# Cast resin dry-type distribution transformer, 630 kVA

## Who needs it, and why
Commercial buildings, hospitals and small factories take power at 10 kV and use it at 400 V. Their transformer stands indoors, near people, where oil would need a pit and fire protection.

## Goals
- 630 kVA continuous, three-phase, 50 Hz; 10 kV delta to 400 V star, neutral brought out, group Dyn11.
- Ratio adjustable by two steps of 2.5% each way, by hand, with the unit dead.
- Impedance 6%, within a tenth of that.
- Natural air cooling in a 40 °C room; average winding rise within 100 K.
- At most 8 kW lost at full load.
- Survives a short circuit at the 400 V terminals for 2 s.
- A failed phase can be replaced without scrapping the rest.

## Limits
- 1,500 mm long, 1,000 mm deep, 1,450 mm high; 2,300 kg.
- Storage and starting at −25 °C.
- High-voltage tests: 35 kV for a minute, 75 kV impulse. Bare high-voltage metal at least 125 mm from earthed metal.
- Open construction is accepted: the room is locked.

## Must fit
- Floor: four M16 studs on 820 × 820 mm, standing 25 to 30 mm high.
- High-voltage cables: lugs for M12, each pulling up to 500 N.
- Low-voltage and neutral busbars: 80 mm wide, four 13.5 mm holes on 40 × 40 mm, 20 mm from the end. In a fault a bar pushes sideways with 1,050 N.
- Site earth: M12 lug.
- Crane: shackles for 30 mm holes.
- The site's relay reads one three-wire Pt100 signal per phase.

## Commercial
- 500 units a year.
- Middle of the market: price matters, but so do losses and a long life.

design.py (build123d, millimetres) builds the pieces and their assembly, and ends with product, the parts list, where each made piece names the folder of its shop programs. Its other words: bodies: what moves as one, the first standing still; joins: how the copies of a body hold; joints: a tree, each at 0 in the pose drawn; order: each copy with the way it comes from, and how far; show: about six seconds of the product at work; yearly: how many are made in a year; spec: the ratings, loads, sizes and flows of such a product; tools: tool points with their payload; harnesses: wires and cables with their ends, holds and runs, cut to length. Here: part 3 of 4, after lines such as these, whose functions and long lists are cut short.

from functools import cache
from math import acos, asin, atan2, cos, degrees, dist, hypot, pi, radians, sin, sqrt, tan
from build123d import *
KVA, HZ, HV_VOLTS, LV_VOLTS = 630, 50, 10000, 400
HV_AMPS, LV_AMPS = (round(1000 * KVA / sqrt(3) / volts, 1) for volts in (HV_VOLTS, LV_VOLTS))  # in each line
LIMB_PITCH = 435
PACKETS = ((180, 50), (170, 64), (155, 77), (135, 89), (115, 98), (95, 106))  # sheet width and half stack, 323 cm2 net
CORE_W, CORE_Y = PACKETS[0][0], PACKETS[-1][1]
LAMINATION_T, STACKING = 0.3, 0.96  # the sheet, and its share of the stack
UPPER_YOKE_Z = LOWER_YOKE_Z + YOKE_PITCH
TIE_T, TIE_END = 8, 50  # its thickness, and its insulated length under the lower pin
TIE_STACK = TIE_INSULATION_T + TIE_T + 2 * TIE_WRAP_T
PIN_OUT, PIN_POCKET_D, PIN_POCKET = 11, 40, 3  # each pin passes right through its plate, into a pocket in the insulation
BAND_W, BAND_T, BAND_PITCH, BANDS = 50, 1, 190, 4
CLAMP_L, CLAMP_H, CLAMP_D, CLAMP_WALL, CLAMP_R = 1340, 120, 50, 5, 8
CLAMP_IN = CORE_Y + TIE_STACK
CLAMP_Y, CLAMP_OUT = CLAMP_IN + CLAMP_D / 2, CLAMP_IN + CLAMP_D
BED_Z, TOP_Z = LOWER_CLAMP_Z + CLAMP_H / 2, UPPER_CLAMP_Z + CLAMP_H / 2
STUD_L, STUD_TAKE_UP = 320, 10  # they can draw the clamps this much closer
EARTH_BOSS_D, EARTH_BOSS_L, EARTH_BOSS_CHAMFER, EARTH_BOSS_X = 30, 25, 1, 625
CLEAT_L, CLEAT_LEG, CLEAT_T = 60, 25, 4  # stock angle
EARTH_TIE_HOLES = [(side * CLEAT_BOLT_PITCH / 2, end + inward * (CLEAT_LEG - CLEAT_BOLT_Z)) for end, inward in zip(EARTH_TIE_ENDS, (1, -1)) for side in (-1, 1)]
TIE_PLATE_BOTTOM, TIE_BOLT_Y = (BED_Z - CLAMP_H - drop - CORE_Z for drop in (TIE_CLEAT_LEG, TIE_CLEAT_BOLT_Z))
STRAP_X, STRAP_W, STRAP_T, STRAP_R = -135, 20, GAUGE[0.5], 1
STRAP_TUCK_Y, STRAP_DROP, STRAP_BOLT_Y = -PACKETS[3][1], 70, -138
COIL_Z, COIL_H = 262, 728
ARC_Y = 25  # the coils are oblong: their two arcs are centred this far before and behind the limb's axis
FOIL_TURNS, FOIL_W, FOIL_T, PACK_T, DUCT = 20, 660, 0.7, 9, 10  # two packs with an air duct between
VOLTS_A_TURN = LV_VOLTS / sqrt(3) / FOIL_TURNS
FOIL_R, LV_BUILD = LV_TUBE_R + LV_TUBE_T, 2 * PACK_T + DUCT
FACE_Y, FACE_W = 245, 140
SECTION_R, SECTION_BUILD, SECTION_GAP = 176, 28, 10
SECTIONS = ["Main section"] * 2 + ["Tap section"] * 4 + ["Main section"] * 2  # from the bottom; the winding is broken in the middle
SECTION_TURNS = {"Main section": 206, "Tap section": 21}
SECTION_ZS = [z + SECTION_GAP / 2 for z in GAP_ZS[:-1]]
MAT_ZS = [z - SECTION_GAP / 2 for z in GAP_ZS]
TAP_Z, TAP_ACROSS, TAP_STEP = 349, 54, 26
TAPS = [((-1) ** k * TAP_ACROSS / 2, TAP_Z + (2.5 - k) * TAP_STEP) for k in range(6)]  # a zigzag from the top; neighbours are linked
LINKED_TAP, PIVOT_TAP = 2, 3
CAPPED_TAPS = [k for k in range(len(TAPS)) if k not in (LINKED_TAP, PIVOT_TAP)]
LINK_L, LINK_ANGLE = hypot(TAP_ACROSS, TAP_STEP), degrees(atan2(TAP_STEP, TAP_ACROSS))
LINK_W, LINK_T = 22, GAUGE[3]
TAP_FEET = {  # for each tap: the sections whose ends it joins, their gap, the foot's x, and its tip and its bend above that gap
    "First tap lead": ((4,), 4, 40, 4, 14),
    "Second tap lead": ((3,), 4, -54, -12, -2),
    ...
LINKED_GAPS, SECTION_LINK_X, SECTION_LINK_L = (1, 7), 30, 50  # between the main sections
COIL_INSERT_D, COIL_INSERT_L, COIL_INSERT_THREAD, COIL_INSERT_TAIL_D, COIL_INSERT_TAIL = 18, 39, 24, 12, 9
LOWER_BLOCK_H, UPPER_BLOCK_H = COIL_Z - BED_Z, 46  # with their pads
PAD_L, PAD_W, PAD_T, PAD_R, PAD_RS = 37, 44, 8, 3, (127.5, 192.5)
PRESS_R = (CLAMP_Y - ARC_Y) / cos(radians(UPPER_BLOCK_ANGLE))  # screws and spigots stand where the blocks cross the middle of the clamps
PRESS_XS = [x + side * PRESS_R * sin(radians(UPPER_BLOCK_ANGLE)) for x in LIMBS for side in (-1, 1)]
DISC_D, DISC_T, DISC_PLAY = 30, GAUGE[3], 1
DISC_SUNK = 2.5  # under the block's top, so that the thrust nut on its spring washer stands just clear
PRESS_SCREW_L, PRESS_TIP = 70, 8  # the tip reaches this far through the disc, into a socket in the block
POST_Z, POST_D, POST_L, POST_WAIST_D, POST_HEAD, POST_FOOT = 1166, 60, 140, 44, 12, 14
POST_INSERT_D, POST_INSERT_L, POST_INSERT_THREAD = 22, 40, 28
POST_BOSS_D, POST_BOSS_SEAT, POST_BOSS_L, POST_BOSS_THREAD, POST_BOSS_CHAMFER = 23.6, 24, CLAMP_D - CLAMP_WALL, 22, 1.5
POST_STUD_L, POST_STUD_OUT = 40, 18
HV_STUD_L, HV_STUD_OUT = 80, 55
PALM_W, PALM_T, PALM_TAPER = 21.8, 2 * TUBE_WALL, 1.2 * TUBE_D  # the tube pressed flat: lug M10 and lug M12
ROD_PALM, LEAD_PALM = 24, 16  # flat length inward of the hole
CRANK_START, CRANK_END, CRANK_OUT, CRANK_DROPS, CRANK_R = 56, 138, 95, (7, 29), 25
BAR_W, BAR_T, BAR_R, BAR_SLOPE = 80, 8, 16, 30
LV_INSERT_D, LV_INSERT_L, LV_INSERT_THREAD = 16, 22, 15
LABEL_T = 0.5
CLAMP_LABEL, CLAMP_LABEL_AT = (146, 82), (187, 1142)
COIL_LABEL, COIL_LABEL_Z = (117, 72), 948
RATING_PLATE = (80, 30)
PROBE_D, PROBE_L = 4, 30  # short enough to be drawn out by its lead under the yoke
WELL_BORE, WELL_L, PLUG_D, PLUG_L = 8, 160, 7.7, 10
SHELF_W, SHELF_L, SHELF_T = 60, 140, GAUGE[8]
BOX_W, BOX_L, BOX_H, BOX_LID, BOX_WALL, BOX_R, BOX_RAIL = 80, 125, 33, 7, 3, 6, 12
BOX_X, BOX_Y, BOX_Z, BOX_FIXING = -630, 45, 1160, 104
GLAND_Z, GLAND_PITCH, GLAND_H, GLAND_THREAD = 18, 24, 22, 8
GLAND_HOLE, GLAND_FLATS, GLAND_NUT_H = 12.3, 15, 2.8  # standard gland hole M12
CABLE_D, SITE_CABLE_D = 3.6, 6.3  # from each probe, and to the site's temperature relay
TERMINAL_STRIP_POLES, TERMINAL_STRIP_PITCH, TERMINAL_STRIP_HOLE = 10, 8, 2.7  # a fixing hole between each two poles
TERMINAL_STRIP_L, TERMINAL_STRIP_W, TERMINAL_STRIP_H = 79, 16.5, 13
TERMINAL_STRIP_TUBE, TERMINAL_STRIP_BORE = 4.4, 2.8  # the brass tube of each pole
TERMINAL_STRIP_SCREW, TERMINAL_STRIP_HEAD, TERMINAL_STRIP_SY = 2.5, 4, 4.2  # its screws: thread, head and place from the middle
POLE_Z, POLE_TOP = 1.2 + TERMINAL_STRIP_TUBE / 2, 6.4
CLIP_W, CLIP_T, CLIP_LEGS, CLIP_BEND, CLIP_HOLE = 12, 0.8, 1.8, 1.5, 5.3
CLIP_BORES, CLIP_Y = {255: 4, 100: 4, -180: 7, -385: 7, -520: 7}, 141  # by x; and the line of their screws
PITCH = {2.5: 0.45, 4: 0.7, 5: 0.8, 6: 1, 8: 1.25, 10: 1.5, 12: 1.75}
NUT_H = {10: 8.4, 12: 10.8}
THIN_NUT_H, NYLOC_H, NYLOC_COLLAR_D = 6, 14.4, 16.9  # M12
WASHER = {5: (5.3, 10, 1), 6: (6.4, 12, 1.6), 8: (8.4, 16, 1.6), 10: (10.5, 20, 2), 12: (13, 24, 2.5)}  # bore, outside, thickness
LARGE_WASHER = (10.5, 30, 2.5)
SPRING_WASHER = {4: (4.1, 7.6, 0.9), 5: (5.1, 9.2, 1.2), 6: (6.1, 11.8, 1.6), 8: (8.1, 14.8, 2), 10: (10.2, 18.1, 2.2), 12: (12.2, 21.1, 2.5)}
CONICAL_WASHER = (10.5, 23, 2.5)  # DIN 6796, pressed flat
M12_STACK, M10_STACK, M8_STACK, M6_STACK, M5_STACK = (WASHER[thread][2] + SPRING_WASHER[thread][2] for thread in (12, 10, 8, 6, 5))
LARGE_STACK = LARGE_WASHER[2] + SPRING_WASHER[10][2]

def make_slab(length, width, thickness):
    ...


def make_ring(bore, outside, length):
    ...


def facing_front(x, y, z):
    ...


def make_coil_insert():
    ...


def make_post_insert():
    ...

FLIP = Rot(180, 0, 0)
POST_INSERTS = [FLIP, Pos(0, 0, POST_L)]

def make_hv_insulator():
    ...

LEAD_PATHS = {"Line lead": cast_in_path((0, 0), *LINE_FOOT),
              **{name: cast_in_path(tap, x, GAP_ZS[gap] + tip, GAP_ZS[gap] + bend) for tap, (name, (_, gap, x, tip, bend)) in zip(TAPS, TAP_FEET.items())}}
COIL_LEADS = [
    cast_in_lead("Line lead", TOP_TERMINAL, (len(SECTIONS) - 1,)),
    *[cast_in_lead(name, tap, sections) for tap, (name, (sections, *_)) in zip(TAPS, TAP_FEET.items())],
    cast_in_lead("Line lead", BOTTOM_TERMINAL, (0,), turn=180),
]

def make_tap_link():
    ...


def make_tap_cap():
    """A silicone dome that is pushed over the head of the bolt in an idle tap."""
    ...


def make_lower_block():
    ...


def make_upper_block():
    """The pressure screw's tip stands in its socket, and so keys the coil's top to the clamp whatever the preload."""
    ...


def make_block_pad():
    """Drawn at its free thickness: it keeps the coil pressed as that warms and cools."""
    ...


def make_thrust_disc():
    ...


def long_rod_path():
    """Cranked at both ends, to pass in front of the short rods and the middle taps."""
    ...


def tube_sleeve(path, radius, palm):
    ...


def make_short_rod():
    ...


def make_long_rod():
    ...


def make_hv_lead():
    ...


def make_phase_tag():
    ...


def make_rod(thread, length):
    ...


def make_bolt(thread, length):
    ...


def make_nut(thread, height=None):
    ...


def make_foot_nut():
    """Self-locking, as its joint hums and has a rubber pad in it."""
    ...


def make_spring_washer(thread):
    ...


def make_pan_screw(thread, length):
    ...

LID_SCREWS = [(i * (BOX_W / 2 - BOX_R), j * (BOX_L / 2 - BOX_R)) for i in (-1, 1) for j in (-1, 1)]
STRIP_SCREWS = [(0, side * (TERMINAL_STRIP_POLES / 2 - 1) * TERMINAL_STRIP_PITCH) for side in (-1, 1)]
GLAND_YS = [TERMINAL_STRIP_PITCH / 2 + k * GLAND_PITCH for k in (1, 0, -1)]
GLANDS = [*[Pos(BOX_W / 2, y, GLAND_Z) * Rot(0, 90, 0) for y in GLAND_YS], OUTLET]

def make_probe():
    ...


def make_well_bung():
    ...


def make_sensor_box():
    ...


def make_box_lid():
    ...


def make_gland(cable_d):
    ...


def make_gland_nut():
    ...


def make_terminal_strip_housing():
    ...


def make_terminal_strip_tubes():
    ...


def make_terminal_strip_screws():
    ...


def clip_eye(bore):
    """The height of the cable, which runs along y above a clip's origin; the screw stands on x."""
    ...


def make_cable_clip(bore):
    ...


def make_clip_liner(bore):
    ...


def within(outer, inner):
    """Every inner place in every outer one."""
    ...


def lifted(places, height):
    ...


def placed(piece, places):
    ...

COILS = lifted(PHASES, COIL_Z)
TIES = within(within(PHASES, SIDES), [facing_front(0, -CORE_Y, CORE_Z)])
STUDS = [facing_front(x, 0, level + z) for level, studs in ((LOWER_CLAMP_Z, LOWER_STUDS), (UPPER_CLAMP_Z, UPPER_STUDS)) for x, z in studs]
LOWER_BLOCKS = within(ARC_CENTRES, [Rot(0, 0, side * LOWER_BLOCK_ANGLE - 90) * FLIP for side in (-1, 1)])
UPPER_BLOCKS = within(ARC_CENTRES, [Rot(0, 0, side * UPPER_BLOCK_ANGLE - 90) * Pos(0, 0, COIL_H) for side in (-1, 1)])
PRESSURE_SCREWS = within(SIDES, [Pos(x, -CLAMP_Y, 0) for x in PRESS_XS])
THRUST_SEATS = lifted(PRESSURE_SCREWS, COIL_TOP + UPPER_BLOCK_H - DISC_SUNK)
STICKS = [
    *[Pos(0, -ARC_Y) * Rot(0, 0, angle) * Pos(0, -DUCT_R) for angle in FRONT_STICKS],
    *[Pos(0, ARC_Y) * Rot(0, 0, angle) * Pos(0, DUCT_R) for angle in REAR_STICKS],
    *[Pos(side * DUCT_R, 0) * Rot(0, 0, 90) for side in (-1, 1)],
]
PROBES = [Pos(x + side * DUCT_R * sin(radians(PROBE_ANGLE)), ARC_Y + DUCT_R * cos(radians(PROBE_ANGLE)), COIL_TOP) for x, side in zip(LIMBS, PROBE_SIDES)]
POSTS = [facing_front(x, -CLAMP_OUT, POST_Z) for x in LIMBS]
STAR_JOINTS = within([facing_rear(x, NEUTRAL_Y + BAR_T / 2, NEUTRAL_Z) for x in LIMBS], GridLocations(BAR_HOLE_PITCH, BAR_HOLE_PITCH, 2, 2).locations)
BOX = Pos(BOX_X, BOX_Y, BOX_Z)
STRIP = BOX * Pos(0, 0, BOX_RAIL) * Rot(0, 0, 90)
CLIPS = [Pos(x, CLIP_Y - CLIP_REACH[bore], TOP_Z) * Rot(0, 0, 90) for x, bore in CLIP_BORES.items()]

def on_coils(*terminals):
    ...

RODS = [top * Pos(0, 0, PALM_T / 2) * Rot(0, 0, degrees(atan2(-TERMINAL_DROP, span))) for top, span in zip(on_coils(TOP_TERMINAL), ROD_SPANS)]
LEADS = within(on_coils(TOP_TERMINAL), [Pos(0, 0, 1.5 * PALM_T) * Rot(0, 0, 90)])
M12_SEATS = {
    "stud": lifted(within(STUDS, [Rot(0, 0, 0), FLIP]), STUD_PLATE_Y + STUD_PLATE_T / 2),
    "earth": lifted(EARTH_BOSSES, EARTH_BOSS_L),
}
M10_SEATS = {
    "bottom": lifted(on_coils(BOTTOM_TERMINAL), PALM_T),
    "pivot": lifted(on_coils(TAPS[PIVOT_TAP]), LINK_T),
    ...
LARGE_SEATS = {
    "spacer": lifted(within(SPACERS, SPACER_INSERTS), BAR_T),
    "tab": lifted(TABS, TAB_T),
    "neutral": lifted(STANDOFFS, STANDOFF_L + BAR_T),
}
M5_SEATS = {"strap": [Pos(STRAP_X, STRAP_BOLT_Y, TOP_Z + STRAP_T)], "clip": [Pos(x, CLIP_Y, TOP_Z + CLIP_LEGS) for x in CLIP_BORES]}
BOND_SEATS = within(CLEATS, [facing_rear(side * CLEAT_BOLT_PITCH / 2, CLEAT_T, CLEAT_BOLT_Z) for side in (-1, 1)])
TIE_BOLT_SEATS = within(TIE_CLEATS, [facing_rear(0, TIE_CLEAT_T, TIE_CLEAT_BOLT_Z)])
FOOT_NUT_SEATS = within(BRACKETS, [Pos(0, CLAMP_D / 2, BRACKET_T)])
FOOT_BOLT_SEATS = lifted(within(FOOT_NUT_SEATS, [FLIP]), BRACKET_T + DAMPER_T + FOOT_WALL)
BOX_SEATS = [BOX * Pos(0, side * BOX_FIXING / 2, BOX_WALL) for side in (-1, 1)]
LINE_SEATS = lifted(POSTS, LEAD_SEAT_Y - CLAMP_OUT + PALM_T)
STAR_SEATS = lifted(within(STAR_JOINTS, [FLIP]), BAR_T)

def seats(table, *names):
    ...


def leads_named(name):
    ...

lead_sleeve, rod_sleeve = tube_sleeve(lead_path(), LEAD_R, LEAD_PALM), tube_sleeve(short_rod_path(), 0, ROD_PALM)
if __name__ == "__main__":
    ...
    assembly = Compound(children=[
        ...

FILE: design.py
        *leads_named("Second tap lead"),  # Second tap lead
        *leads_named("Third tap lead"),  # Third tap lead
        *leads_named("Fourth tap lead"),  # Fourth tap lead
        *leads_named("Fifth tap lead"),  # Fifth tap lead
        *leads_named("Sixth tap lead"),  # Sixth tap lead
        *placed(make_coil_insert(), within(COILS, [insert for *_, insert in COIL_LEADS])),  # Coil insert
        *placed(make_tap_link(), within(on_coils(TAPS[PIVOT_TAP]), [Rot(0, 0, LINK_ANGLE)])),  # Tap link
        *placed(make_tap_cap(), M10_SEATS["idle"]),  # Tap cap

        *placed(make_lower_block(), LOWER_BLOCKS),  # Lower block
        *placed(make_upper_block(), UPPER_BLOCKS),  # Upper block
        *placed(make_block_pad(), within(LOWER_BLOCKS + UPPER_BLOCKS, [Pos(r, 0) for r in PAD_RS])),  # Block pad
        *placed(make_thrust_disc(), within(UPPER_BLOCKS, [Pos(PRESS_R, 0, UPPER_BLOCK_H - DISC_SUNK - DISC_T)])),  # Thrust disc
        *placed(make_rod(12, PRESS_SCREW_L), lifted(THRUST_SEATS, PRESS_SCREW_L - DISC_T - PRESS_TIP)),  # Pressure screw
        *placed(make_spring_washer(12), THRUST_SEATS),  # Thrust spring washer
        *placed(make_nut(12, THIN_NUT_H), lifted(THRUST_SEATS, SPRING_WASHER[12][2])),  # Thrust nut
        *placed(make_nut(12), within(lifted(PRESSURE_SCREWS, TOP_Z - CLAMP_H), [FLIP])),  # Lock nut

        *placed(make_hv_insulator(), POSTS),  # HV insulator
        *placed(make_post_insert(), within(POSTS, POST_INSERTS)),  # Post insert
        *placed(make_rod(12, POST_STUD_L), lifted(POSTS, POST_STUD_L - POST_STUD_OUT)),  # Post stud
        *placed(make_rod(12, HV_STUD_L), lifted(POSTS, POST_L + HV_STUD_OUT)),  # HV stud
        *placed(make_phase_tag(), lifted(POSTS, POST_L)),  # Phase tag
        *placed(make_hv_lead(), LEADS),  # HV lead
        LEADS[0] * lead_sleeve,  # Yellow lead sleeve-1
        LEADS[1] * lead_sleeve,  # Green lead sleeve-1
        LEADS[2] * lead_sleeve,  # Red lead sleeve-1
        RODS[0] * make_long_rod(),  # Long rod-1
        *placed(make_short_rod(), RODS[1:]),  # Short rod
        RODS[0] * tube_sleeve(long_rod_path(), CRANK_R, ROD_PALM),  # Yellow rod sleeve-1
        RODS[1] * rod_sleeve,  # Green rod sleeve-1
        RODS[2] * rod_sleeve,  # Red rod sleeve-1

        *placed(make_ring(*WASHER[12]), seats(M12_SEATS)),  # Washer M12
        *placed(make_spring_washer(12), lifted(seats(M12_SEATS), WASHER[12][2])),  # Spring washer M12
        *placed(make_nut(12), lifted(M12_SEATS["stud"], M12_STACK)),  # Nut M12
        *placed(make_bolt(12, 40), lifted(FOOT_BOLT_SEATS, WASHER[12][2])),  # Foot bolt
        *placed(make_foot_nut(), lifted(FOOT_NUT_SEATS, WASHER[12][2])),  # Foot nut
        *placed(make_ring(*WASHER[12]), FOOT_BOLT_SEATS + FOOT_NUT_SEATS),  # Foot washer
        *placed(make_bolt(12, 25), lifted(M12_SEATS["earth"], M12_STACK)),  # Earth bolt
        *placed(make_ring(*WASHER[8]), BOND_SEATS),  # Washer M8
        *placed(make_spring_washer(8), lifted(BOND_SEATS, WASHER[8][2])),  # Spring washer M8
        *placed(make_bolt(8, 16), lifted(BOND_SEATS, M8_STACK)),  # Bonding bolt
        *placed(make_ring(*WASHER[6]), TIE_BOLT_SEATS),  # Washer M6
        *placed(make_spring_washer(6), lifted(TIE_BOLT_SEATS, WASHER[6][2])),  # Spring washer M6
        *placed(make_bolt(6, 16), lifted(TIE_BOLT_SEATS, M6_STACK)),  # Tie bonding bolt
        *placed(make_ring(*WASHER[12]), LINE_SEATS),  # Line washer
        *placed(make_spring_washer(12), lifted(LINE_SEATS, WASHER[12][2])),  # Line spring washer
        *placed(make_nut(12), within(LINE_SEATS, [Pos(0, 0, z) for z in (-PALM_T - NUT_H[12], M12_STACK, M12_STACK + NUT_H[12])])),  # Terminal nut
        *placed(make_ring(*WASHER[10]), seats(M10_SEATS)),  # Washer M10
        *placed(make_spring_washer(10), lifted(seats(M10_SEATS), WASHER[10][2])),  # Spring washer M10
        *placed(make_bolt(10, 25), lifted(seats(M10_SEATS, "bottom", "pivot", "link", "idle"), M10_STACK)),  # Terminal bolt
        *placed(make_bolt(10, 30), lifted(M10_SEATS["top"], M10_STACK)),  # Line bolt
        *placed(make_nut(10), lifted(STAR_SEATS, CONICAL_WASHER[2])),  # Star nut
        *placed(make_ring(*CONICAL_WASHER), lifted(STAR_JOINTS, BAR_T) + STAR_SEATS),  # Star washer
        *placed(make_bolt(10, 35), lifted(STAR_JOINTS, BAR_T + CONICAL_WASHER[2])),  # Star bolt
        *placed(make_ring(*LARGE_WASHER), seats(LARGE_SEATS)),  # Large washer
        *placed(make_spring_washer(10), lifted(seats(LARGE_SEATS), LARGE_WASHER[2])),  # Support spring washer
        *placed(make_bolt(10, 25), lifted(seats(LARGE_SEATS), LARGE_STACK)),  # Support bolt
        *placed(make_ring(*WASHER[5]), seats(M5_SEATS)),  # Washer M5
        *placed(make_spring_washer(5), lifted(seats(M5_SEATS), WASHER[5][2])),  # Spring washer M5
        *placed(make_pan_screw(5, 10), lifted(seats(M5_SEATS), M5_STACK)),  # Screw M5

        facing_front(CLAMP_LABEL_AT[0], -CLAMP_OUT, CLAMP_LABEL_AT[1]) * make_slab(*CLAMP_LABEL, LABEL_T),  # Clamp label-1
        facing_front(0, -FACE_Y, COIL_LABEL_Z) * make_slab(*COIL_LABEL, LABEL_T),  # Coil label-1
        Pos(-LIMB_PITCH / 2, CLAMP_Y, BED_Z) * make_slab(*RATING_PLATE, LABEL_T),  # Rating plate-1
        *placed(make_probe(), lifted(PROBES, PLUG_L - WELL_L)),  # Probe
        *placed(make_well_bung(), PROBES),  # Well bung
        BOX * make_sensor_box(),  # Sensor box-1
        BOX * Pos(0, 0, BOX_H + BOX_LID) * FLIP * make_box_lid(),  # Box lid-1
        STRIP * make_terminal_strip_housing(),  # Terminal strip housing-1
        STRIP * make_terminal_strip_tubes(),  # Terminal strip tubes-1
        STRIP * make_terminal_strip_screws(),  # Terminal strip screws-1
        *placed(make_gland(CABLE_D), within([BOX], GLANDS[:-1])),  # Gland
        BOX * GLANDS[-1] * make_gland(SITE_CABLE_D),  # Outlet gland-1
        *placed(make_gland_nut(), lifted(within(within([BOX], GLANDS), [FLIP]), BOX_WALL)),  # Gland nut
        *placed(make_cable_clip(4), CLIPS[:2]),  # Cable clip
        *placed(make_cable_clip(7), CLIPS[2:]),  # Bundle clip
        *placed(make_clip_liner(4), CLIPS[:2]),  # Cable clip liner
        *placed(make_clip_liner(7), CLIPS[2:]),  # Bundle clip liner
        *placed(make_spring_washer(4), BOX_SEATS),  # Spring washer M4
        *placed(make_pan_screw(4, 10), lifted(BOX_SEATS, SPRING_WASHER[4][2])),  # Box screw
        *placed(make_pan_screw(4, 16), [BOX * Pos(x, y, BOX_H + BOX_LID) for x, y in LID_SCREWS]),  # Lid screw
        *placed(make_pan_screw(2.5, 12), [BOX * Pos(x, y, BOX_RAIL + POLE_TOP) for x, y in STRIP_SCREWS]),  # Strip screw
    ])


# ---------------------------------------------------------------- product
BLUE, CORE_BLACK, RESIN_RED, BLOCK_RED = "#1c4a9c paint", "#17181a paint", "#c00a2c plastic", "#ad1c2a plastic"
SLEEVE_COLOURS = {"Yellow": "#e8d45a plastic", "Green": "#1fa070 plastic", "Red": "#b03434 plastic"}
LAMINATE, PREPREG = "#c9c27a plastic", "#b8452f plastic"
STEEL, COPPER, BRASS, EPOXY, CORE_STEEL = "mild steel S235", "copper ETP", "brass C360", "cast epoxy", "grain-oriented electrical steel"
UP, DOWN, FRONT, REAR, LEFT, RIGHT = [0, 0, 1], [0, 0, -1], [0, -1, 0], [0, 1, 0], [-1, 0, 0], [1, 0, 0]


def made(material, finish, *names, **more):
    return {name: {"folder": name.lower().replace(" ", "_"), "material": material, "finish": finish, **more} for name in names}


def bought(what, *names, **more):
    return {name: {"bought": what, **more} for name in names}


def sleeving(size, finish, name, grams):
    return bought(f"heat-shrink busbar sleeve {size}, cross-linked, 125 C", name, material="LDPE", finish=finish, grams=grams, flexible=True)


def spring_washers(thread, *names, **more):
    bore, outside, thickness = SPRING_WASHER[thread]
    return bought(f"spring lock washer M{thread}, DIN 127 B, {bore} x {outside} x {thickness}", *names, **more)


def p_clip(bore, name, band_grams, liner_grams):
    unit = f"P-clip {bore} mm, band {CLIP_W} wide, rubber-lined steel, M5"
    return {**bought(unit, name, material="zinc steel", finish="zinc steel", grams=band_grams),
            **bought(unit, f"{name} liner", material="rubber EPDM", finish="black rubber", grams=liner_grams, flexible=True)}


def thread_at(place, d, depth, male=False, pitch=None):
    """A thread from that place along its -z."""
    return {"male": male, "d": d, "pitch": pitch or PITCH[d], "from": list(place.position), "to": list((place * Pos(0, 0, -depth)).position)}


def lot(name, count, index=0):
    """The copies of a piece in the index-th run of count."""
    return [f"{name}-{index * count + k + 1}" for k in range(count)]


def put(copies, way, travel):
    return {"put": copies, "from": way, "travel": travel}


def one_by_one(lots, way, travel):
    return [put(copies, way, travel) for copies in lots]


def on_seats(table, pieces, name, pick=slice(None)):
    """For each of the pieces, its copies on the seats of that name."""
    before = sum(len(table[other]) for other in list(table)[:list(table).index(name)])
    return [[f"{piece}-{before + k + 1}" for k in range(len(table[name]))][pick] for piece in pieces]


def m12_washers(name, pick=slice(None)):
    return on_seats(M12_SEATS, ("Washer M12", "Spring washer M12"), name, pick)


def terminal_bolts(name, pick=slice(None)):
    return on_seats(M10_SEATS, ("Washer M10", "Spring washer M10", "Terminal bolt"), name, pick)


def m5_screws(name):
    return on_seats(M5_SEATS, ("Washer M5", "Spring washer M5", "Screw M5"), name)


def support_bolts(name, pick=slice(None)):
    return on_seats(LARGE_SEATS, ("Large washer", "Support spring washer", "Support bolt"), name, pick)

PRESS_THREADS = [thread_at(Pos(x, 0, -CLAMP_H / 2) * FLIP, 12, CLAMP_WALL) for x in PRESS_XS]
STRIP_UNIT = "terminal strip, 10 poles, 2.5 mm2, 450 V, 24 A"
STRIP_CLAMPS = within(GridLocations(TERMINAL_STRIP_PITCH, 2 * TERMINAL_STRIP_SY, TERMINAL_STRIP_POLES, 2).locations, [Pos(0, 0, POLE_Z + TERMINAL_STRIP_BORE / 2) * FLIP])
PIECES = {
    **made(STEEL, BLUE, "Foot", "Foot bracket", "Lower clamp", "Lifting lug", "Rear lug", "Neutral tab", "Tie pin", "Earth cleat", "Tie cleat", "Stud plate"),
    **made(STEEL, BLUE, "Post boss", threads=[thread_at(Pos(), 12, POST_BOSS_THREAD)]),
    **made(STEEL, BLUE, "HV clamp", threads=[*PRESS_THREADS, thread_at(Pos(STRAP_X, STRAP_BOLT_Y + CLAMP_Y, CLAMP_H / 2), 5, CLAMP_WALL)]),
    **made(STEEL, BLUE, "LV clamp", threads=[*PRESS_THREADS, *[thread_at(Pos(x, CLIP_Y - CLAMP_Y, CLAMP_H / 2), 5, CLAMP_WALL) for x in CLIP_BORES]]),
    **made(STEEL, BLUE, "Box shelf", threads=[thread_at(Pos(0, side * BOX_FIXING / 2, SHELF_T), 4, SHELF_T) for side in (-1, 1)]),
    **made(STEEL, BLUE, "Earth boss", threads=[thread_at(Pos(0, 0, EARTH_BOSS_L), 12, EARTH_BOSS_L)]),
    **made(STEEL, "zinc steel", "Thrust disc"),
    **made(STEEL, "zinc steel", "Tie plate", threads=[thread_at(Pos(0, TIE_BOLT_Y, TIE_T), 6, TIE_T)]),
    **made(STEEL, "zinc steel", "Earth tie", threads=[thread_at(Pos(x, y, TIE_T), 8, TIE_T) for x, y in EARTH_TIE_HOLES]),
    **made("silicone", "#b5483c rubber", "Damping pad", "Block pad"),
    **made(CORE_STEEL, CORE_BLACK, "Lower yoke", "Upper yoke", "Centre limb", "Outer limb"),
    **made("rubber EPDM", "black rubber", "Yoke pad", "Yoke packer"),
    **made("G10 laminate", LAMINATE, "Tie insulation", "Front wedge", "Rear wedge"),
    **made("pultruded GRP", LAMINATE, "Limb wedge", "Yoke shoulder", "Duct stick", "Well plug"),
    **made("filament-wound GRP", LAMINATE, "Stud sleeve", "Probe well"),
    **made("insulation winding", LAMINATE, "Limb band", "LV tube"),
    **made("insulation winding", PREPREG, "Inner edge band", "Outer edge band", "LV wrap"),
    **made("insulation winding", "#cdb9ae plastic", "Tie wrap"),
    **made("insulation winding", "#ece6e0 plastic", "Barrier"),
    **made("insulation winding", "#d9707a plastic", "Mat ring", "Disc spacer", "Outer mesh"),  # dry glass mesh and mat
    **made("insulation winding", RESIN_RED, "Inner mesh", "Base ring"),  # stiff, open glass grid, which the resin fills out to the mould
    **made("copper winding", "copper", "LV winding", *SECTION_TURNS),
    **made(COPPER, "copper", "Section link", *LEAD_PATHS, "HV lead", "Long rod", "Short rod"),
    **made(COPPER, "tin", "Start bar", "Finish bar", "Neutral bar", "Tap link", "Earth strap"),
    **made(EPOXY, RESIN_RED, "HV resin", "HV insulator"),
    **made(EPOXY, BLOCK_RED, "Lower block", "Upper block", "Yoke step", "Bar spacer", "Neutral standoff"),
    **made(BRASS, "brass", "Coil insert", threads=[thread_at(Pos(), 10, COIL_INSERT_THREAD)]),
    **made(BRASS, "brass", "Post insert", threads=[thread_at(Pos(), 12, POST_INSERT_THREAD)]),
    **made(BRASS, "brass", "LV insert", threads=[thread_at(Pos(), 10, LV_INSERT_THREAD)]),
    **made("silicone", RESIN_RED, "Tap cap"),
    **made("aluminium 1050-H14", "white paint", "Phase tag"),
    **bought(f"ROD M12x{STUD_L}", "Clamp stud"),
    **bought(f"ROD M12x{PRESS_SCREW_L}", "Pressure screw"),
    **bought(f"ROD M12x{POST_STUD_L}", "Post stud"),  # set with thread locker
    **bought(f"ROD M12x{HV_STUD_L}", "HV stud", material="brass", finish="brass"),  # standard stud M12 for the cable lug
    **bought("ISO4017 M12x25", "Earth bolt"),
    **bought("ISO4017 M12x40", "Foot bolt"),
    **bought("ISO4017 M10x25", "Terminal bolt", material="brass", finish="brass"),
    **bought("ISO4017 M10x30", "Line bolt", material="brass", finish="brass"),
    **bought("ISO4017 M10x25", "Support bolt"),
    **bought("ISO4017 M10x35", "Star bolt"),
    **bought("ISO4017 M8x16", "Bonding bolt"),
    **bought("ISO4017 M6x16", "Tie bonding bolt"),
    **bought("ISO4032 M12", "Nut M12", "Lock nut"),
    **bought("ISO4035 M12", "Thrust nut"),
    **bought("ISO4032 M12", "Terminal nut", material="brass", finish="brass"),
    **bought("ISO7040 M12", "Foot nut"),
    **bought("ISO4032 M10", "Star nut"),
    **bought("ISO7089 M12", "Washer M12", "Foot washer"),
    **bought("ISO7089 M12", "Line washer", material="brass", finish="brass"),
    **bought("ISO7089 M10", "Washer M10", material="brass", finish="brass"),
    **bought("conical spring washer M10, DIN 6796, 10.5 x 23 x 2.5", "Star washer", material="spring steel", finish="zinc steel", grams=6.4),
    **bought("ISO7089 M8", "Washer M8"),
    **bought("ISO7089 M6", "Washer M6"),
    **bought("ISO7089 M5", "Washer M5"),
    **bought("large or penny washer ISO7093 M10, 30 x 2.5, zinc steel", "Large washer", material="mild steel", finish="zinc steel", grams=12.2),
    **spring_washers(12, "Spring washer M12", "Thrust spring washer", material="zinc steel", finish="zinc steel", grams=4),
    **spring_washers(12, "Line spring washer", material="phosphor bronze", finish="brass", grams=4.5),
    **spring_washers(10, "Support spring washer", material="zinc steel", finish="zinc steel", grams=2.6),
    **spring_washers(10, "Spring washer M10", material="phosphor bronze", finish="brass", grams=2.9),
    **spring_washers(8, "Spring washer M8", material="zinc steel", finish="zinc steel", grams=1.8),
    **spring_washers(6, "Spring washer M6", material="zinc steel", finish="zinc steel", grams=0.9),
    **spring_washers(5, "Spring washer M5", material="zinc steel", finish="zinc steel", grams=0.4),
    **spring_washers(4, "Spring washer M4", material="zinc steel", finish="zinc steel", grams=0.2),
    **bought("ISO7045 M5x10", "Screw M5"),
    **bought("ISO7045 M4x10", "Box screw"),
    **bought("ISO7045 M4x16", "Lid screw"),
    **bought("ISO7045 M2.5x12", "Strip screw"),
    **sleeving("80 x 8, 1 kV", "#26282a plastic", "Left neutral sleeve", 32),
    **sleeving("80 x 8, 1 kV", "#26282a plastic", "Middle neutral sleeve", 10),
    **sleeving("80 x 8, 1 kV", "#26282a plastic", "Right neutral sleeve", 57),
    **bought("self-adhesive warning label 146 x 82", "Clamp label", material="PET", finish="#e6d83c plastic", grams=8),
    **bought("self-adhesive warning label 117 x 72", "Coil label", material="PET", finish="#e6c82c plastic", grams=6),
    **bought("self-adhesive rating plate 80 x 30", "Rating plate", material="aluminium", finish="aluminium", grams=3),
    **bought(f"temperature probe Pt100, {PROBE_D} x {PROBE_L}, three-wire PTFE lead, 250 C", "Probe", material="stainless steel 304", finish="stainless steel", grams=2),
    **bought(f"silicone cable bung for a {WELL_BORE} hole, 200 C", "Well bung", material="silicone", finish="#b5483c rubber", grams=0.7),
    **bought("die-cast junction box 125 x 80 x 40", "Sensor box", material="aluminium A380", finish="light grey paint", grams=190, threads=[
        *[thread_at(Pos(x, y, BOX_H), 4, BOX_RAIL) for x, y in LID_SCREWS],
        *[thread_at(Pos(x, y, BOX_RAIL), 2.5, BOX_RAIL - BOX_WALL) for x, y in STRIP_SCREWS]]),
    **bought("lid of die-cast junction box 125 x 80", "Box lid", material="aluminium A380", finish="light grey paint", grams=95),
    **bought(STRIP_UNIT, "Terminal strip housing", material="PA6", finish="white plastic", grams=8.8),
    **bought(STRIP_UNIT, "Terminal strip tubes", material="brass", finish="brass", grams=9.6, threads=[thread_at(tip, 2.5, 0.62) for tip in STRIP_CLAMPS]),
    **bought(STRIP_UNIT, "Terminal strip screws", material="zinc steel", finish="zinc steel", grams=3.8, threads=[thread_at(tip, 2.5, 4.95, male=True) for tip in STRIP_CLAMPS]),
    **bought("GLAND M12", "Gland", "Outlet gland"),
    **bought("hex lock nut M12x1.5, 15 across flats, 2.8 high", "Gland nut", material="brass", finish="nickel", grams=2.3,
             threads=[thread_at(FLIP, 12, GLAND_NUT_H, pitch=1.5)]),
    **p_clip(4, "Cable clip", 3.9, 0.5),
    **p_clip(7, "Bundle clip", 4.7, 0.8),
}
for colour, finish in SLEEVE_COLOURS.items():
    PIECES |= sleeving("80 x 8, 1 kV", finish, f"{colour} start sleeve", 36) | sleeving("80 x 8, 1 kV", finish, f"{colour} finish sleeve", 36)
    PIECES |= sleeving("25/10, 10 kV", finish, f"{colour} lead sleeve", 18) | sleeving("25/10, 10 kV", finish, f"{colour} rod sleeve", 48 if colour == "Yellow" else 28)


def copies_of(kinds, phase):
    """For a list of the pieces in each coil, their copies in one of them."""
    return [lot(name, kinds.count(name), phase)[kinds[:k].count(name)] for k, name in enumerate(kinds)]


def coil_leads(phase):
    return copies_of([name for name, *_ in COIL_LEADS], phase)


def joined(copy, others, how):
    return [[other, copy, how] for other in others]


def joins():
    found = [
        *joined("HV clamp-1", lot("Lifting lug", 2) + lot("Post boss", 3), "weld"),  # MAG, as on all the clamps: fillets, but flush at pins and bosses
        *joined("LV clamp-1", [*lot("Rear lug", 2), *lot("Neutral tab", 2), "Box shelf-1"], "weld"),
        *joined("Neutral bar-1", [f"{side} neutral sleeve-1" for side in ("Left", "Middle", "Right")], "press"),  # shrunk on
        *[[f"Stud sleeve-{k + 1}", f"Clamp stud-{k + 1}", "glue"] for k in range(len(STUDS))],  # bedded in silicone, so that they don't buzz
        *joined("Upper yoke-1", lot("Yoke shoulder", len(TIES)), "glue"),  # bedded in epoxy, which takes up the packets' scatter
        ["Clamp label-1", "HV clamp-1", "glue"], ["Coil label-1", "HV resin-2", "glue"], ["Rating plate-1", "Lower clamp-2", "glue"],
    ]
    for k, yoke in enumerate(("Lower yoke-1", "Upper yoke-1")):
        found += joined(f"Lower clamp-{k + 1}", [*lot("Foot bracket", 2, k), *lot("Tie cleat", 2, k), f"Earth boss-{k + 1}"], "weld")
        found += joined(f"Yoke pad-{k + 1}", [f"Foot-{k + 1}", *lot("Yoke step", 2, k)], "glue")
        found += joined(yoke, ["Centre limb-1", *lot("Outer limb", 2), *lot("Yoke packer", 4, k)], "glue")  # interleaved, clamped and then coated with resin
    for k, clamp in enumerate((*lot("Lower clamp", 2), "HV clamp-1", "LV clamp-1")):
        found += joined(clamp, [*lot("Tie pin", 3, k), f"Earth cleat-{k + 1}"], "weld")
    for block in BLOCK_COPIES:
        found += joined(block, pads_of(block), "press")
    for k, plate in enumerate(TIE_COPIES):
        found += joined(f"Tie wrap-{k + 1}", [plate, f"Tie insulation-{k + 1}"], "glue")
    for phase, (colour, limb, rod) in enumerate(zip(SLEEVE_COLOURS, LIMB_COPIES, ROD_COPIES)):
        n, sections, inserts = phase + 1, copies_of(SECTIONS, phase), lot("Coil insert", len(COIL_LEADS), phase)
        found += joined(limb, lot("Limb band", BANDS, phase), "glue")
        found += joined(f"LV tube-{n}", [*lot("Limb wedge", 2, phase), f"Rear wedge-{n}"], "glue")
        found += joined(lot("Limb band", BANDS, phase)[-1], [f"Front wedge-{n}"], "glue")
        found += joined(f"Barrier-{n}", lot("Lower block", 4, phase), "glue")  # bedded in silicone, so that it doesn't buzz
        found += joined(f"LV winding-{n}", [f"Start bar-{n}", f"Finish bar-{n}"], "weld")  # TIG seams along the foil's ends, in the groove under each bar's round edge, before the wrap goes on
        found += joined(f"LV winding-{n}", [f"LV tube-{n}", f"LV wrap-{n}", f"Probe well-{n}", *lot("Duct stick", len(STICKS), phase),
                                            *lot("Inner edge band", 2, phase), *lot("Outer edge band", 2, phase)], "glue")  # baked prepreg
        found += [[f"Well plug-{n}", f"Probe well-{n}", "glue"], [f"Probe-{n}", f"Well plug-{n}", "rests"], [f"Well bung-{n}", f"Probe well-{n}", "press"]]
        for part, conductor in (("start", f"Start bar-{n}"), ("finish", f"Finish bar-{n}"), ("lead", f"HV lead-{n}"), ("rod", rod)):
            found += joined(conductor, [f"{colour} {part} sleeve-1"], "press")  # shrunk on
        for lead, insert, (_, ends, *_) in zip(coil_leads(phase), inserts, COIL_LEADS):
            found += joined(lead, [insert, *[sections[k] for k in ends]], "solder")  # brazed with the strip's tail lifted off its disc, as are the section links
        for link, gap in zip(lot("Section link", 2, phase), LINKED_GAPS):
            found += joined(link, sections[gap - 1:gap + 1], "solder")
        glass = [f"Inner mesh-{n}", f"Base ring-{n}", *lot("Mat ring", len(MAT_ZS), phase), *lot("Disc spacer", len(SECTIONS), phase), f"Outer mesh-{n}"]
        found += [[f"HV resin-{n}", inner, "overmould"] for inner in (*sections, *glass, *inserts, *coil_leads(phase), *lot("Section link", 2, phase))]
        found += [[f"HV insulator-{n}", insert, "overmould"] for insert in lot("Post insert", 2, phase)]
        found += [[f"Bar spacer-{n}", insert, "overmould"] for insert in lot("LV insert", 3, phase)]
    for k, inserts in enumerate(STANDOFF_INSERT_COPIES):
        found += [[f"Neutral standoff-{k + 1}", insert, "overmould"] for insert in inserts]
    return found


LIMB_COPIES, ROD_COPIES = ("Outer limb-1", "Centre limb-1", "Outer limb-2"), ("Long rod-1", "Short rod-1", "Short rod-2")
TIE_COPIES = lot("Tie plate", 2) + lot("Earth tie", 2) + lot("Tie plate", 2, 1)
BLOCK_COPIES = lot("Lower block", 12) + lot("Upper block", 12)
STANDOFF_INSERT_COPIES = (["LV insert-10", "LV insert-11"], ["LV insert-12", "LV insert-13"])
CLIP_COPIES, LINER_COPIES = (lot(f"Cable {part}", 2) + lot(f"Bundle {part}", 3) for part in ("clip", "clip liner"))
HOIST = UPPER_YOKE_Z + CORE_W - COIL_Z  # lifts a coil clear of its limb


def group(name, steps, way, travel):
    return [{"group": name, "steps": steps}, put([f"@{name}"], way, travel)]


def cast_round(inserts, body):
    return [{"put": inserts}, {"put": [body], "in_place": "poured"}]


def sleeved(conductor, sleeves, way, travel):
    return group(conductor.lower(), [{"put": [conductor]}, {"put": sleeves, "in_place": "threaded"}], way, travel)


def clamping_steps(level):
    """Draws a pair of clamps together, and bolts each to its earth tie."""
    steps = [put(lot("Stud plate", 2, 2 * level + end), way, 160) for end, way in enumerate((LEFT, RIGHT))]
    steps += [put(lot("Stud sleeve", 4, level), UP, 150), put(lot("Clamp stud", 4, level), FRONT, 350)]
    for end, way in enumerate((FRONT, REAR)):
        steps += one_by_one(on_seats(M12_SEATS, ("Washer M12", "Spring washer M12", "Nut M12"), "stud", slice(8 * level + end, 8 * level + 8, 2)), way, 60)
    for end, way in enumerate((FRONT, REAR)):
        steps += one_by_one([lot(name, 2, 2 * level + end) for name in ("Washer M8", "Spring washer M8", "Bonding bolt")], way, 30)
    return steps


def core_steps():
    steps = [{"put": ["Lower yoke-1"]}, put(list(LIMB_COPIES), UP, 200)]  # stacked together sheet by sheet on a tilting table
    for k, plate in enumerate(TIE_COPIES):
        way, back = (FRONT, REAR) if k % 2 == 0 else (REAR, FRONT)
        wrapped = [{"put": [plate]}, {"put": [f"Tie wrap-{k + 1}"], "in_place": "wound"}]
        steps += group(f"tie {k + 1}", [*wrapped, put([f"Tie insulation-{k + 1}"], back, 20)], way, 50)
    steps.append({"put": lot("Limb band", 3 * BANDS), "in_place": "wound"})
    for k, (way, back) in enumerate(((FRONT, REAR), (REAR, FRONT))):
        steps.append(put(lot("Yoke packer", 2, k), way, 30))
        steps += group(f"lower clamp {k + 1}", [{"put": [f"Lower clamp-{k + 1}"]}, put([*lot("Tie cleat", 2, k), f"Earth cleat-{k + 1}"], DOWN, 30),
                                                put(lot("Foot bracket", 2, k), DOWN, 30), put([f"Earth boss-{k + 1}", *lot("Tie pin", 3, k)], back, 60)], way, 80)
    steps += clamping_steps(0)
    for k, way in enumerate((FRONT, REAR)):
        steps += one_by_one([lot(name, 2, k) for name in ("Washer M6", "Spring washer M6", "Tie bonding bolt")], way, 70)
        steps += one_by_one([lot("Foot washer", 2, 2 + k), lot("Foot nut", 2, k)], way, 60)
    steps.append(put(lot("Damping pad", 4), DOWN, 30))
    for k in (1, 2):
        steps += group(f"foot {k}", [{"put": [f"Foot-{k}"]}, put([f"Yoke pad-{k}"], UP, 20), put(lot("Yoke step", 2, k - 1), UP, 20)], DOWN, 60)
    return steps + one_by_one([lot("Foot washer", 4), lot("Foot bolt", 4)], DOWN, 90)


def lv_coil_steps(phase, colour):
    n = phase + 1
    return [
        {"put": [f"Start bar-{n}"]},
        {"put": [f"LV winding-{n}"], "in_place": "wound"},
        put([f"Finish bar-{n}"], REAR, 100),
        {"put": [f"LV tube-{n}"], "in_place": "wound"},
        {"put": lot("Inner edge band", 2, phase), "in_place": "wound"},
        put(lot("Duct stick", len(STICKS), phase), DOWN, COIL_H + 10),
        *group(f"probe well {n}", [{"put": [f"Probe well-{n}"]}, put([f"Well plug-{n}"], DOWN, 20)], UP, WELL_L + 10),
        {"put": lot("Outer edge band", 2, phase), "in_place": "wound"},
        {"put": [f"LV wrap-{n}"], "in_place": "wound"},
        {"put": [f"{colour} start sleeve-1", f"{colour} finish sleeve-1"], "in_place": "threaded"},
        *group(f"bar spacer {n}", cast_round(lot("LV insert", 3, phase), f"Bar spacer-{n}"), UP, 200),
        *one_by_one(support_bolts("spacer", slice(3 * phase, 3 * phase + 1)), FRONT, 40),
        *one_by_one(support_bolts("spacer", slice(3 * phase + 1, 3 * phase + 3)), REAR, 40),
    ]


def hv_coil_steps(phase):
    steps = [{"put": copies_of(SECTIONS, phase)}, put(lot("Section link", 2, phase) + coil_leads(phase), FRONT, 50)]
    for copy, (*_, insert) in zip(lot("Coil insert", len(COIL_LEADS), phase), COIL_LEADS):
        steps.append({"put": [copy], "path": [list(Plane(insert).x_dir * (COIL_INSERT_TAIL_D + 2)), [0, -40, 0]]})
    return [
        *steps,
        put([f"Inner mesh-{phase + 1}"], UP, COIL_H),
        {"put": lot("Mat ring", len(MAT_ZS), phase) + lot("Disc spacer", len(SECTIONS), phase), "in_place": "wound"},
        {"put": [f"Base ring-{phase + 1}"], "in_place": "wound"},
        {"put": [f"Outer mesh-{phase + 1}"], "in_place": "wound"},
        {"put": [f"HV resin-{phase + 1}"], "in_place": "poured"},
    ]


def pads_of(block):
    return lot("Block pad", len(PAD_RS), BLOCK_COPIES.index(block))


def block_steps(blocks, to_coil):
    return [step for block in blocks for step in group(block.lower(), [{"put": [block]}, put(pads_of(block), to_coil, 20)], UP, HOIST)]


def coil_steps():
    steps = block_steps(lot("Lower block", 12), UP) + [put(["Rating plate-1"], UP, HOIST)]
    for phase, colour in enumerate(SLEEVE_COLOURS):
        steps += group(f"HV coil {phase + 1}", hv_coil_steps(phase), UP, HOIST)
        steps.append(put([f"Barrier-{phase + 1}"], UP, HOIST))
        steps += group(f"LV coil {phase + 1}", lv_coil_steps(phase, colour), UP, HOIST)
    steps += one_by_one([lot("Limb wedge", 6) + lot("Front wedge", 3) + lot("Rear wedge", 3), lot("Probe", 3), lot("Well bung", 3)], UP, HOIST)
    steps += block_steps(lot("Upper block", 12), DOWN) + one_by_one([lot("Thrust disc", 12), lot("Thrust spring washer", 12)], UP, HOIST)
    laced = [{"put": ["Earth strap-1"]}, {"put": ["Upper yoke-1"], "in_place": "laced"}]  # into the limbs, sheet by sheet, with the strap laid on the fourth packet
    return steps + group("upper yoke", laced, UP, HOIST) + [put(lot("Yoke shoulder", len(TIES)), UP, 60)]


def upper_clamp_steps():
    """The pressure screws come with their clamp, run up 20. Each is then run down into its block's socket and locked, and its thrust nut tightened."""
    front = [{"put": ["HV clamp-1"]}, put([*lot("Lifting lug", 2), "Earth cleat-3"], UP, 30), put(lot("Tie pin", 3, 2), REAR, 60), put(lot("Post boss", 3), FRONT, 60)]
    rear = [{"put": ["LV clamp-1"]}, put([*lot("Rear lug", 2), *lot("Neutral tab", 2), "Earth cleat-4"], UP, 30), put(["Box shelf-1", *lot("Tie pin", 3, 3)], FRONT, 60)]
    steps = []
    for k, (name, built, off) in enumerate((("HV clamp", front, -CLAMP_D), ("LV clamp", rear, PIN_OUT + 2))):  # the HV clamp slides in under the earth strap
        built += one_by_one([lot("Pressure screw", 6, k), lot("Lock nut", 6, k), lot("Thrust nut", 6, k)], DOWN, 60)
        steps += [put(lot("Yoke packer", 2, 2 + k), UP, 200), {"group": name, "steps": built}, {"put": [f"@{name}"], "path": [[0, off, 0], [0, 0, 300]]}]
    return steps + clamping_steps(1) + one_by_one(m5_screws("strap"), UP, 100)


def neutral_steps():
    steps = sleeved("Neutral bar-1", [f"{side} neutral sleeve-1" for side in ("Left", "Middle", "Right")], UP, 100)
    for k, inserts in enumerate(STANDOFF_INSERT_COPIES):
        steps += group(f"standoff {k + 1}", cast_round(inserts, f"Neutral standoff-{k + 1}"), UP, 80)
    steps += one_by_one(support_bolts("tab"), FRONT, 40) + one_by_one(support_bolts("neutral"), REAR, 40)
    steps += [{"put": lot(name, 12), "path": [[0, 39, 0]]} for name in ("Star washer", "Star bolt")]
    return steps + one_by_one([lot("Star washer", 12, 1), lot("Star nut", 12)], FRONT, 25)


def sensor_steps():
    box = [{"put": ["Sensor box-1"]}, put(lot("Gland", 3), RIGHT, 20), put(["Outlet gland-1"], LEFT, 20),
           {"put": lot("Gland nut", 3), "path": [[-GLAND_THREAD, 0, 0], [0, 0, BOX_H]]}, {"put": ["Gland nut-4"], "path": [[GLAND_THREAD, 0, 0], [0, 0, BOX_H]]}]
    box += one_by_one([[f"Terminal strip {part}-1" for part in ("housing", "tubes", "screws")], lot("Strip screw", 2)], UP, 40)
    fitted = [lot("Spring washer M4", 2), lot("Box screw", 2), *[list(clip) for clip in zip(CLIP_COPIES, LINER_COPIES)], *m5_screws("clip"), ["Box lid-1"], lot("Lid screw", 4)]
    return group("sensor box", box, UP, 80) + one_by_one(fitted, UP, 60)


def hv_steps():
    steps = []
    for colour, rod in reversed(list(zip(SLEEVE_COLOURS, ROD_COPIES))):
        steps += sleeved(rod, [f"{colour} rod sleeve-1"], FRONT, 150)
    steps.append(put(lot("Post stud", 3), FRONT, 30))
    for phase in range(3):
        steps += group(f"HV insulator {phase + 1}", cast_round(lot("Post insert", 2, phase), f"HV insulator-{phase + 1}"), FRONT, 30)
    nuts = lot("Terminal nut", 9)
    steps += one_by_one([lot("HV stud", 3), lot("Phase tag", 3), nuts[0::3]], FRONT, 80)
    for phase, colour in enumerate(SLEEVE_COLOURS):
        steps += sleeved(f"HV lead-{phase + 1}", [f"{colour} lead sleeve-1"], FRONT, 150)
    steps += one_by_one([lot("Line washer", 3), lot("Line spring washer", 3), nuts[1::3], nuts[2::3], *terminal_bolts("top")[:2], lot("Line bolt", 3), *terminal_bolts("bottom")], FRONT, 60)
    taps = one_by_one([lot("Tap link", 3), *terminal_bolts("pivot"), *terminal_bolts("link"), *terminal_bolts("idle"), lot("Tap cap", 12), ["Clamp label-1", "Coil label-1"]], FRONT, 60)
    for k, way in enumerate((REAR, FRONT)):
        steps += one_by_one([*m12_washers("earth", slice(k, k + 1)), [f"Earth bolt-{k + 1}"]], way, 40)
    return taps + steps


# Off-circuit tap changing in five positions: caps and bolts come out, and the link is bolted across any two neighbours of the zigzag.
BODIES, JOINTS = {"frame": []}, []
SWING, SHIFT, LINK_OFF, CAP_OFF = -2 * LINK_ANGLE, 2 * TAP_STEP, 140, 30
BOLT_OUT, BOLT_ON_LINK = 360 * 18, 360 * LINK_T / PITCH[10]
for phase, letter in enumerate("ABC"):
    at = [list(on_coils(tap)[phase].position) for tap in TAPS]
    bolts = [f"bolt {tap + 1} {letter}" for tap in range(len(TAPS))]
    for tap, bolt in enumerate(bolts):
        name = {PIVOT_TAP: "pivot", LINKED_TAP: "link"}.get(tap, "idle")
        index = phase * len(CAPPED_TAPS) + CAPPED_TAPS.index(tap) if name == "idle" else phase
        BODIES[bolt] = [copies[index] for copies in terminal_bolts(name)]  # the washers lie loose on their bolt
        JOINTS.append({"name": bolt, "type": "screw", "on": "frame", "moves": bolt, "at": at[tap], "axis": FRONT,
                       "pitch": PITCH[10], "range": [0, BOLT_OUT], "comes_out": True})
        if name == "idle":
            cap = f"cap {tap + 1} {letter}"
            BODIES[cap] = [f"Tap cap-{index + 1}"]
            JOINTS.append({"name": cap, "type": "slide", "on": bolt, "moves": cap, "at": at[tap], "axis": FRONT, "range": [0, CAP_OFF], "comes_out": True})
    BODIES[f"link {letter}"] = [f"Tap link-{phase + 1}"]
    JOINTS.append({"name": f"link {letter}", "type": "turn-slide", "on": "frame", "moves": f"link {letter}", "at": at[PIVOT_TAP], "axis": UP, "about": FRONT,
                   "range": {"slide": [-SHIFT, LINK_OFF], "turn": [SWING, 0]}, "holds_by": [BODIES[bolts[PIVOT_TAP]][0], f"Tap link-{phase + 1}"],
                   "after": dict.fromkeys(bolts, BOLT_OUT) | {f"link {letter}.slide": LINK_OFF},
                   "loose": True})  # two bolts clamp it; only with them out is it loose, and carried by hand to another pair


def all_phases(seconds, moves):
    return {"move": {joint.format(letter): value for joint, value in moves.items() for letter in "ABC"}, "seconds": seconds}


def taps_at(part, value, taps=range(len(TAPS))):
    return {f"{part} {tap + 1} {{}}": value for tap in taps}


def tap_change(tap):
    """Bolts the links from that right-hand tap to the one below it."""
    return [all_phases(0.6, taps_at("bolt", BOLT_OUT)), all_phases(0.6, {"link {}.slide": (LINKED_TAP - tap) * TAP_STEP}),
            all_phases(0.6, taps_at("bolt", 0) | taps_at("bolt", BOLT_ON_LINK, (tap, tap + 1)))]


def turns_to_tap(ends):
    """The turns from the nearer terminal to a lead on the ends of those sections."""
    passed = SECTIONS[:ends[0] + 1] if ends[0] < len(SECTIONS) / 2 else SECTIONS[ends[-1]:]
    return sum(SECTION_TURNS[name] for name in passed)


def tap_volts():
    """The HV that gives the rated LV, for each place of the link: 10 kV and twice 2.5% either way, within 0.2%."""
    turns = [turns_to_tap(ends) for ends, *_ in TAP_FEET.values()]
    return [round((a + b) * VOLTS_A_TURN) for a, b in zip(turns, turns[1:])]


def core_tesla():
    starts = [0, *[end for _, end in PACKETS]]
    area = STACKING * sum(2 * width * (end - start) for (width, end), start in zip(PACKETS, starts))
    return round(VOLTS_A_TURN / (sqrt(2) * pi * HZ * area / 1e6), 2)


def impedance_percent():
    """From the leakage field in the main gap and in both windings, with Rogowski's factor for its ends."""
    gap_r, height = FOIL_R + LV_BUILD, (FOIL_W + MAT_ZS[-1] - SECTION_ZS[0]) / 2
    rings = ((FOIL_R, LV_BUILD, 1 / 3), (gap_r, SECTION_R - gap_r, 1), (SECTION_R, SECTION_BUILD, 1 / 3))
    area = sum((2 * pi * (r + build / 2) + 4 * ARC_Y) * build * share for r, build, share in rings)
    rogowski = 1 - (SECTION_R + SECTION_BUILD - FOIL_R) / (pi * height)
    henries = 4e-7 * pi * FOIL_TURNS ** 2 * rogowski * area / height / 1000
    return round(100 * 2 * pi * HZ * henries * LV_AMPS / (FOIL_TURNS * VOLTS_A_TURN), 1)


# Supplies: 10 kV, 36.4 A from the site's switchgear to the three HV studs; 400 V, 909 A from the finish bars and the
# neutral pad to the site's board. Each Pt100 takes 1 mA from the site's temperature relay, through the terminal strip.
# Earth, bolted or welded throughout: core, strap, HV clamp; each upper clamp, cleat, earth tie, cleat, lower clamp, earth boss;
# each outer tie plate, tie cleat, lower clamp.
def sensor_harness():
    gap_y, in_well = CLAMP_IN - TIE_STACK / 2, WELL_L - PLUG_L - PROBE_L
    holds = {f"c{k + 1}": {"by": LINER_COPIES[k], "at": list((CLIPS[k] * Pos(0, 0, clip_eye(bore))).position), "along": LEFT}
             for k, bore in enumerate(CLIP_BORES.values())}
    round_cleat = [[side * CLEAT_L / 2, CLAMP_IN + CLEAT_LEG + 2 * CABLE_D, TOP_Z + CABLE_D] for side in (1, -1)]
    ends, cables, runs = {}, [], [["c1", 158, "c2", 292, *round_cleat, "c3", 210, "c4", 138, "c5"]]
    for phase, (letter, clip, climb, tail) in enumerate((("a", "c4", 270, 95), ("b", "c3", 295, 115), ("c", "c1", 295, 140))):
        x, y, z = PROBES[phase].position
        gland_y = BOX_Y + GLAND_YS[phase]
        ends[f"probe_{letter}"] = {"on": f"Probe-{phase + 1}", "by": "lead", "at": [x, y, z - in_well], "out": UP}
        holds[f"w{letter}"] = {"by": f"Well bung-{phase + 1}", "at": [x, y, z], "along": UP}
        ends[f"strip_{letter}"] = {"on": "Terminal strip tubes-1", "by": "ferrule", "at": [BOX_X + TERMINAL_STRIP_W / 2, gland_y, BOX_Z + BOX_RAIL + POLE_Z],
                                   "out": RIGHT, "row": REAR, "pitch": TERMINAL_STRIP_PITCH, "fitted_in_place": True}  # crimped once the lead is through bung and gland
        holds[f"g{letter}"] = {"by": f"Gland-{phase + 1}", "at": [BOX_X + BOX_W / 2 + GLAND_H / 2, gland_y, BOX_Z + GLAND_Z], "along": LEFT}
        runs += [[f"probe_{letter}", in_well, f"w{letter}", climb, [x, gap_y, TOP_Z - CLAMP_H], [x, gap_y, TOP_Z - 25], clip],
                 ["c5", tail, f"g{letter}", 39, f"strip_{letter}"]]
        cores = [[f"T{letter}{pin}", str(pin), str(pin), colour, 0.001] for pin, colour in enumerate(("white", "red", "red"), 1)]
        cables.append({"kind": "3x0.22 PTFE cable", "d": CABLE_D, "from": f"probe_{letter}", "to": f"strip_{letter}", "cores": cores})
    return {"name": "Temperature probes", "after": "Cable clip-1", "ends": ends, "holds": holds, "runs": runs, "cables": cables}
